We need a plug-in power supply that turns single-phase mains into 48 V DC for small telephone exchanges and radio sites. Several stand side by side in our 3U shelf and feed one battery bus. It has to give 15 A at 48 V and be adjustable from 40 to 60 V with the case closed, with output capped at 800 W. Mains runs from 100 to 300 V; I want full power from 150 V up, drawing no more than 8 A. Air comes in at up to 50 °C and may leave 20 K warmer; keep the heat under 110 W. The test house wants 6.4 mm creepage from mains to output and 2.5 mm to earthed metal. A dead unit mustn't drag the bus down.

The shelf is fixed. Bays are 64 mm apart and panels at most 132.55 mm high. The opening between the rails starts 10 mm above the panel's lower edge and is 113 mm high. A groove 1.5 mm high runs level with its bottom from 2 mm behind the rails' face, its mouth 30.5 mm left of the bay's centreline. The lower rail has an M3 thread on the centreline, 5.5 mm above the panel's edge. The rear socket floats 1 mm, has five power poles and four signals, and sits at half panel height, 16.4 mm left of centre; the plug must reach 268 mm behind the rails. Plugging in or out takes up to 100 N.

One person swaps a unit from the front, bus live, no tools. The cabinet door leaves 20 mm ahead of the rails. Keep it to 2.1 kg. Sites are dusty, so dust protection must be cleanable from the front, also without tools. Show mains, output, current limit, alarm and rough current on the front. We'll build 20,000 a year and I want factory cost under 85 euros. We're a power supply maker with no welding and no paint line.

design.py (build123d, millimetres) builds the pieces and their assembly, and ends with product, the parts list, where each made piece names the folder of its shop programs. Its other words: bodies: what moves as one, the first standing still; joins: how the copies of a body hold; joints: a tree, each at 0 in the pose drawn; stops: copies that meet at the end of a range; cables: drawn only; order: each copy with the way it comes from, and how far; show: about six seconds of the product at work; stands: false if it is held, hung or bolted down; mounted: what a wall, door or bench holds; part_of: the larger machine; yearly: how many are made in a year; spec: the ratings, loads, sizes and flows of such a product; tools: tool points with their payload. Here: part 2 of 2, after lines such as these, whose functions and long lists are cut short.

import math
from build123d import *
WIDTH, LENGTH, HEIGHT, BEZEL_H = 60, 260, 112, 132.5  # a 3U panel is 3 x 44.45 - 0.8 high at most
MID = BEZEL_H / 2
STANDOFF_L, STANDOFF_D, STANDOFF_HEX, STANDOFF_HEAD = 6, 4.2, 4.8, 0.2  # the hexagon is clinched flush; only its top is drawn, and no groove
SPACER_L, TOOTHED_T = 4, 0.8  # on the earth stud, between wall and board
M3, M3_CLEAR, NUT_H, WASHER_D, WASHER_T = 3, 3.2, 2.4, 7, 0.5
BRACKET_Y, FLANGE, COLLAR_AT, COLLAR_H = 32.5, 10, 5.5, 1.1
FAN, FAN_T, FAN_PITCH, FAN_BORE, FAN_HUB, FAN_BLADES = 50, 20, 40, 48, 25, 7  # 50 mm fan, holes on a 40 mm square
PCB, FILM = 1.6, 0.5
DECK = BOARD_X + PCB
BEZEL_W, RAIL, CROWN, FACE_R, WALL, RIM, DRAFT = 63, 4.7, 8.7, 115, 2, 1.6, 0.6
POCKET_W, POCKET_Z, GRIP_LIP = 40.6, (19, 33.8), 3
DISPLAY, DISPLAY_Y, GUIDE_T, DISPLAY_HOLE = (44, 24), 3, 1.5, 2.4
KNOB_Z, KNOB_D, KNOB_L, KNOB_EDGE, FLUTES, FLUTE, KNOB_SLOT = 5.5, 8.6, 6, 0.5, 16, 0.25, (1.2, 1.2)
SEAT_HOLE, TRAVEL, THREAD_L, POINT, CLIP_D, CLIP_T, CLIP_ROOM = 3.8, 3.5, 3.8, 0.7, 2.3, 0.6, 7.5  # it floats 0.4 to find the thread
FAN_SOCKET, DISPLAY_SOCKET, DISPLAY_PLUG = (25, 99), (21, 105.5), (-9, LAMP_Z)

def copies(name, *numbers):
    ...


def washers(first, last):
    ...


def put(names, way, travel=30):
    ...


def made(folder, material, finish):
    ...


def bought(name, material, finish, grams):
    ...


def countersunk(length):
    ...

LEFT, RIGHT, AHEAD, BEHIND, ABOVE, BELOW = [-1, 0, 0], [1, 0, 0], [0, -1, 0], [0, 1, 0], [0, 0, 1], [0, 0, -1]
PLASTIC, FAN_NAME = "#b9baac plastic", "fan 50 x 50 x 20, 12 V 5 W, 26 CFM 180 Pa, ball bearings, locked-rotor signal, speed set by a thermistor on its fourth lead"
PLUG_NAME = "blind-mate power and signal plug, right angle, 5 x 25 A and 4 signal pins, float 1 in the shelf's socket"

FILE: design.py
ON_PRIMARY = [*copies("MOSFET", 1, 2, 3), "Boost diode-1", "Bridge-1", "Thermostat-2"]
ON_SECONDARY = [*copies("Output diode", 1, 2), "ORing diode-1", "Thermostat-1"]

STANDING = ["Filter choke-1", "Boost choke-1", "Output choke-1", "Main transformer-1", "Gate transformer-1", "Auxiliary transformer-1",
            "Bulk capacitor-1", "Output fuse-1", "Mains fuse-1", "Varistor-1", "Mains relay-1", *copies("Output capacitor", 1, 2)]

product = {
    "name": "48 V 15 A plug-in telecom rectifier module",
    "yearly": 20000,
    "pieces": {
        # The cut edges of chassis and cover are broken by a rotary brush after the die
        "Chassis": made("chassis", "aluminium 5052-H32", "aluminium"),
        "Cover": made("cover", "aluminium 5052-H32", "aluminium"),
        "Rear plate": made("rear_plate", "galvanised steel DX51D", "zinc steel"),
        "Fan bracket": made("fan_bracket", "galvanised steel DX51D", "zinc steel"),
        "Bezel": made("bezel", "PC-ABS V0", PLASTIC),
        "Louvre": made("louvre", "PC-ABS V0", PLASTIC),
        "Dust filter": made("dust_filter", "foam", "black foam"),
        "Fan gasket": made("fan_gasket", "foam", "black foam"),
        "Baffle": made("baffle", "foam", "black foam"),
        "Light guide": made("light_guide", "PC V0", "clear"),
        "Thumbscrew": made("thumbscrew", "cold-heading steel C10C", "nickel"),
        "Liner": made("liner", "PC V0", "black plastic"),
        "Thermal pad": made("thermal_pad", "silicone", "grey rubber"),
        "Primary heat sink": made("primary_sink", "aluminium 6063-T6", "aluminium"),
        "Secondary heat sink": made("secondary_sink", "aluminium 6063-T6", "aluminium"),
        "Main board": made("main_board", "FR4", "green"),
        "Driver card": made("driver_card", "FR4", "green"),
        "Regulator card": made("regulator_card", "FR4", "green"),
        "Display board": made("display_board", "FR4", "green"),
        "MOSFET": bought("MOSFET 650 V 30 A, 0.1 ohm, TO-3PF, insulated 2.5 kV, 10 W", "epoxy and copper", "black plastic", 6),
        "Boost diode": bought("SiC diode 650 V 16 A, TO-3PF, insulated 2.5 kV, 4 W", "epoxy and copper", "black plastic", 6),
        "Output diode": bought("ultrafast diode STTH30R04W, 400 V 30 A, TO-247, 8 W", "epoxy and copper", "black plastic", 6),
        "ORing diode": bought("Schottky diode APT60S20B, 200 V 75 A, TO-247, 9 W", "epoxy and copper", "black plastic", 6),
        "Bridge": bought("bridge rectifier 1000 V 25 A, GBJ, 7 W", "epoxy and copper", "black plastic", 7),
        "Thermostat": bought("thermostat, opens at 100 C, TO-220, tab insulated 1.5 kV", "PPS and copper", "black plastic", 3),
        "Filter choke": bought("common-mode choke 2 x 5 mH 8 A, 2 W", "ferrite and copper", "copper", 35),
        "Boost choke": bought("toroidal choke 600 uH 8 A, 5 W", "powder core and copper", "copper", 125),
        "Output choke": bought("toroidal choke 120 uH 16 A, 5 W", "powder core and copper", "copper", 125),
        "Main transformer": bought("forward transformer PQ40, 36 : 13 turns, reinforced insulation, 10 W", "ferrite and copper", "#d9b43a plastic", 210),
        "Gate transformer": bought("gate drive transformer 1 : 1.4, EE13", "ferrite and copper", "#d9b43a plastic", 5),
        "Auxiliary transformer": bought("flyback transformer EF20, 12 V 0.7 A and 15 V 0.1 A, reinforced insulation", "ferrite and copper", "#d9b43a plastic", 18),
        "Bulk capacitor": bought("electrolytic capacitor 470 uF 450 V 105 C, snap-in, 30 x 45", "aluminium", "#4a2a28 plastic", 55),
        "Output fuse": bought("ceramic fuse 6.3 x 32, 25 A 250 V DC, breaks 10 kA, with leads", "ceramic", "white plastic", 4),
        "Mains fuse": bought("ceramic fuse 6.3 x 32, 12.5 A time-lag, 500 V AC, with leads", "ceramic", "white plastic", 4),
        "Varistor": bought("varistor 320 V AC, 20 mm disc", "ceramic", "blue plastic", 6),
        "Mains relay": bought("relay 16 A, one make contact with tungsten lead contact, 165 A for 20 ms, breaks 400 V AC, coil 48 V 0.4 W, 1 W in all", "PBT and copper", "black plastic", 12),
        "Output capacitor": bought("electrolytic capacitor 1000 uF 80 V 105 C, 16 x 35", "aluminium", "#4a2a28 plastic", 12),
        "Card header": bought("pin header 2x7, 2.54 mm pitch, angled", "brass and PBT", "black plastic", 1),
        "Plug housing": bought(PLUG_NAME, "PBT-GF30 V0", "black plastic", 24),
        "Plug contacts": bought(PLUG_NAME, "brass", "gold", 4),
        "Fan frame": bought(FAN_NAME, "PBT-GF30 V0", "black plastic", 24),
        "Fan rotor": bought(FAN_NAME, "PBT-GF30 V0", "dark grey plastic", 16),
        "Standoff": {**bought("self-clinching standoff M3 x 6, through thread, steel", "steel", "zinc steel", 0.4),
                     "threads": [{"male": False, "d": M3, "pitch": 0.5, "from": [0, 0, STANDOFF_L], "to": [0, 0, 0]}]},
        **{f"{wall} screw": countersunk(6) for wall in ("Left", "Right", "Top", "Floor")},
        "Earth stud": countersunk(12),
        "Earth spacer": {**bought("hexagon standoff M3 x 4, female-female, 5.5 across flats, brass", "brass", "nickel", 0.7),
                         "threads": [{"male": False, "d": M3, "pitch": 0.5, "from": [0, 0, SPACER_L], "to": [0, 0, 0]}]},
        "Earth nut": {"bought": "ISO4032 M3"},
        "Toothed washer": bought("toothed lock washer M3, DIN 6798", "spring steel", "zinc steel", 0.1),
        "Insert": {"bought": "INSERT M3x4"},
        "Clip": {"bought": "DIN6799 2.3"},
        "Spring washer": {"bought": "DIN137 M3"},
        "Board screw": {"bought": "ISO7045 M3x6"},
        "Thermostat screw": {"bought": "ISO7045 M3x6"},
        "Sink screw": {"bought": "ISO7045 M3x10"},
        "Device screw": {"bought": "ISO7045 M3x10"},
        "Fan screw": {"bought": "ISO7045 M3x25"},
        "Plug screw": {"bought": "TAPPING 2.9x9.5"},
        "Flange screw": {"bought": "TAPPING 2.9x9.5"},
        "Display screw": {"bought": "TAPPING 2.2x9.5"},
    },
    "bodies": {"case": ["Chassis-1"], "rotor": ["Fan rotor-1"], "thumbscrew": ["Thumbscrew-1", "Clip-1"]},
    "joins": [
        *[[name, "Chassis-1", "press"] for name in copies("Standoff", 1, 2, 3, 4)],  # clinched
        *[[name, "Bezel-1", "press"] for name in copies("Insert", 1, 2, 3, 4)],  # knurled, and set with heat
        # Chokes, transformers, cans, fuses and the varistor are also bedded in silicone, unpadded devices greased, and the board is lacquered
        *[[name, "Main board-1", "solder"] for name in [*ON_PRIMARY, *ON_SECONDARY, *STANDING, "Plug contacts-1", *copies("Card header", 1, 2)]],
        ["Card header-1", "Driver card-1", "solder"], ["Card header-2", "Regulator card-1", "solder"],
        ["Liner-1", "Chassis-1", "glue"], ["Fan gasket-1", "Bezel-1", "glue"], *[[name, "Liner-1", "glue"] for name in copies("Baffle", 1, 2)],
        ["Louvre-1", "Bezel-1", "snap"], ["Clip-1", "Thumbscrew-1", "snap"],
    ],
    "joints": [
        {"name": "fan", "type": "hinge", "on": "case", "moves": "rotor", "at": [0, BRACKET_Y, MID], "axis": BEHIND},
        # Free in the bezel; the shelf's thread draws it in and drives it out at a pitch of 0.5
        {"name": "lock", "type": "turn-slide", "on": "case", "moves": "thumbscrew", "at": [0, 0, KNOB_Z], "axis": AHEAD, "range": [0, TRAVEL]},
    ],
    "stops": [{"joint": "lock.slide", "at": 0, "between": ["Thumbscrew-1", "Bezel-1"]}, {"joint": "lock.slide", "at": TRAVEL, "between": ["Clip-1", "Bezel-1"]}],
    "cables": [  # each ends in a plug; the display's has five cores and 60 of slack, to plug it in before the bezel goes on
        *[{"d": 1.2, "finish": f"{colour} plastic", "through": [["case", [-10, y, MID + FAN / 2], ABOVE], ["case", [DECK + 6, y, FAN_SOCKET[1]], LEFT]]}
          for colour, y in zip(("red", "black", "blue", "yellow"), range(FAN_SOCKET[0] - 3, FAN_SOCKET[0] + 4, 2))],
        {"d": 3, "finish": "grey plastic", "through": [["case", [DISPLAY_PLUG[0], DISPLAY_Y + PCB + 6, DISPLAY_PLUG[1]], BEHIND], ["case", [DECK + 6, *DISPLAY_SOCKET], LEFT]]},
    ],
    "order": [
        {"put": ["Chassis-1"]},
        put([*copies("Standoff", 1, 2, 3, 4), "Earth stud-1"], LEFT), put(["Toothed washer-1"], RIGHT), put(["Earth spacer-1"], RIGHT),
        put(["Liner-1"], RIGHT, 70), put(copies("Baffle", 1, 2), RIGHT, 70),
        {"group": "primary", "steps": [{"put": ["Primary heat sink-1"]}, put(ON_PRIMARY, ABOVE),
                                       put(washers(1, 6), ABOVE), put([*copies("Device screw", 1, 2, 3, 4, 5), "Thermostat screw-2"], ABOVE)]},
        {"group": "secondary", "steps": [{"put": ["Secondary heat sink-1"]}, put(copies("Thermal pad", 1, 2, 3), BELOW), put(ON_SECONDARY, BELOW),
                                         put(washers(7, 10), BELOW), put([*copies("Device screw", 6, 7, 8), "Thermostat screw-1"], BELOW)]},
        {"group": "driver", "steps": [{"put": ["Driver card-1"]}, put(["Card header-1"], ABOVE)]},
        {"group": "regulator", "steps": [{"put": ["Regulator card-1"]}, put(["Card header-2"], ABOVE)]},
        {"group": "power", "steps": [{"put": ["Main board-1"]}, put(["@primary"], RIGHT), put(["@secondary"], RIGHT), put(STANDING, RIGHT, 60),
                                     put(["@driver"], RIGHT, 60), put(["@regulator"], RIGHT, 60), put(["Plug housing-1", "Plug contacts-1"], RIGHT),
                                     put(washers(11, 14), LEFT), put([*copies("Sink screw", 1, 2, 3, 4), *copies("Plug screw", 1, 2)], LEFT)]},
        # The sink is drawn to the top first, while the board can still slide on its standoffs
        put(["@power"], RIGHT, 70), put(copies("Top screw", 4, 5, 6), ABOVE),
        put(washers(15, 19), RIGHT, 60), put([*copies("Board screw", 1, 2, 3, 4), "Earth nut-1"], RIGHT, 60),
        {"group": "cooler", "steps": [{"put": ["Fan bracket-1"]}, put(["Fan frame-1", "Fan rotor-1"], AHEAD),
                                      put(washers(20, 23), AHEAD), put(copies("Fan screw", 1, 2, 3, 4), AHEAD)]},
        put(["@cooler"], RIGHT, 70), put(["Rear plate-1"], BEHIND), put(copies("Top screw", 1, 2, 3), ABOVE), put(copies("Left screw", 3, 4), LEFT),
        put(copies("Flange screw", 1, 2), BEHIND),
        put(["Cover-1"], RIGHT, 70), put(copies("Floor screw", 1, 2, 3, 4, 5), BELOW), put(copies("Right screw", 3, 4, 5, 6), RIGHT),
        {"group": "front", "steps": [{"put": ["Bezel-1"]}, put(copies("Insert", 1, 2), LEFT), put(copies("Insert", 3, 4), RIGHT),
                                     put(["Light guide-1"], BEHIND), put(["Display board-1"], BEHIND), put(copies("Display screw", 1, 2), BEHIND),
                                     put(["Thumbscrew-1"], AHEAD), put(["Clip-1"], BELOW), put(["Fan gasket-1"], BEHIND)]},
        put(["@front"], AHEAD), put(copies("Left screw", 1, 2), LEFT), put(copies("Right screw", 1, 2), RIGHT),
        put(["Dust filter-1"], AHEAD), put(["Louvre-1"], AHEAD),
    ],
    "show": [{"move": {"lock.slide": TRAVEL, "lock.turn": 360 * TRAVEL / 0.5}, "seconds": 1.5}, {"move": {"lock.slide": 0, "lock.turn": 0}, "seconds": 1.5},
             {"light": True, "seconds": 1}, {"move": {"fan": 1800}, "seconds": 2.5, "steady": True}],

    "stands": False, "mounted": ["Cover-1"], "part_of": "3U rectifier shelf",
    "spec": {
        "size": [BEZEL_W, None, BEZEL_H], "volts": 230, "watts": 900,
        "grams": 1900,  # the drawn pieces weigh 1700
        "mates": [["Thumbscrew-1", "M3"]],
        "swap": {"pull": AHEAD, "grip": "Bezel-1", "release": "lock", "tools": False, "undo": ["Thumbscrew-1"]},
        "air": {"in": AHEAD, "watts": 99, "rise": 15, "inlet": 50},
        "loads": [{"on": "Bezel-1", "newtons": 100, "way": AHEAD, "at": [0, GRIP_LIP - CROWN, POCKET_Z[1] + 1]},
                  {"on": "Plug housing-1", "newtons": 100, "way": AHEAD}],
    },
}
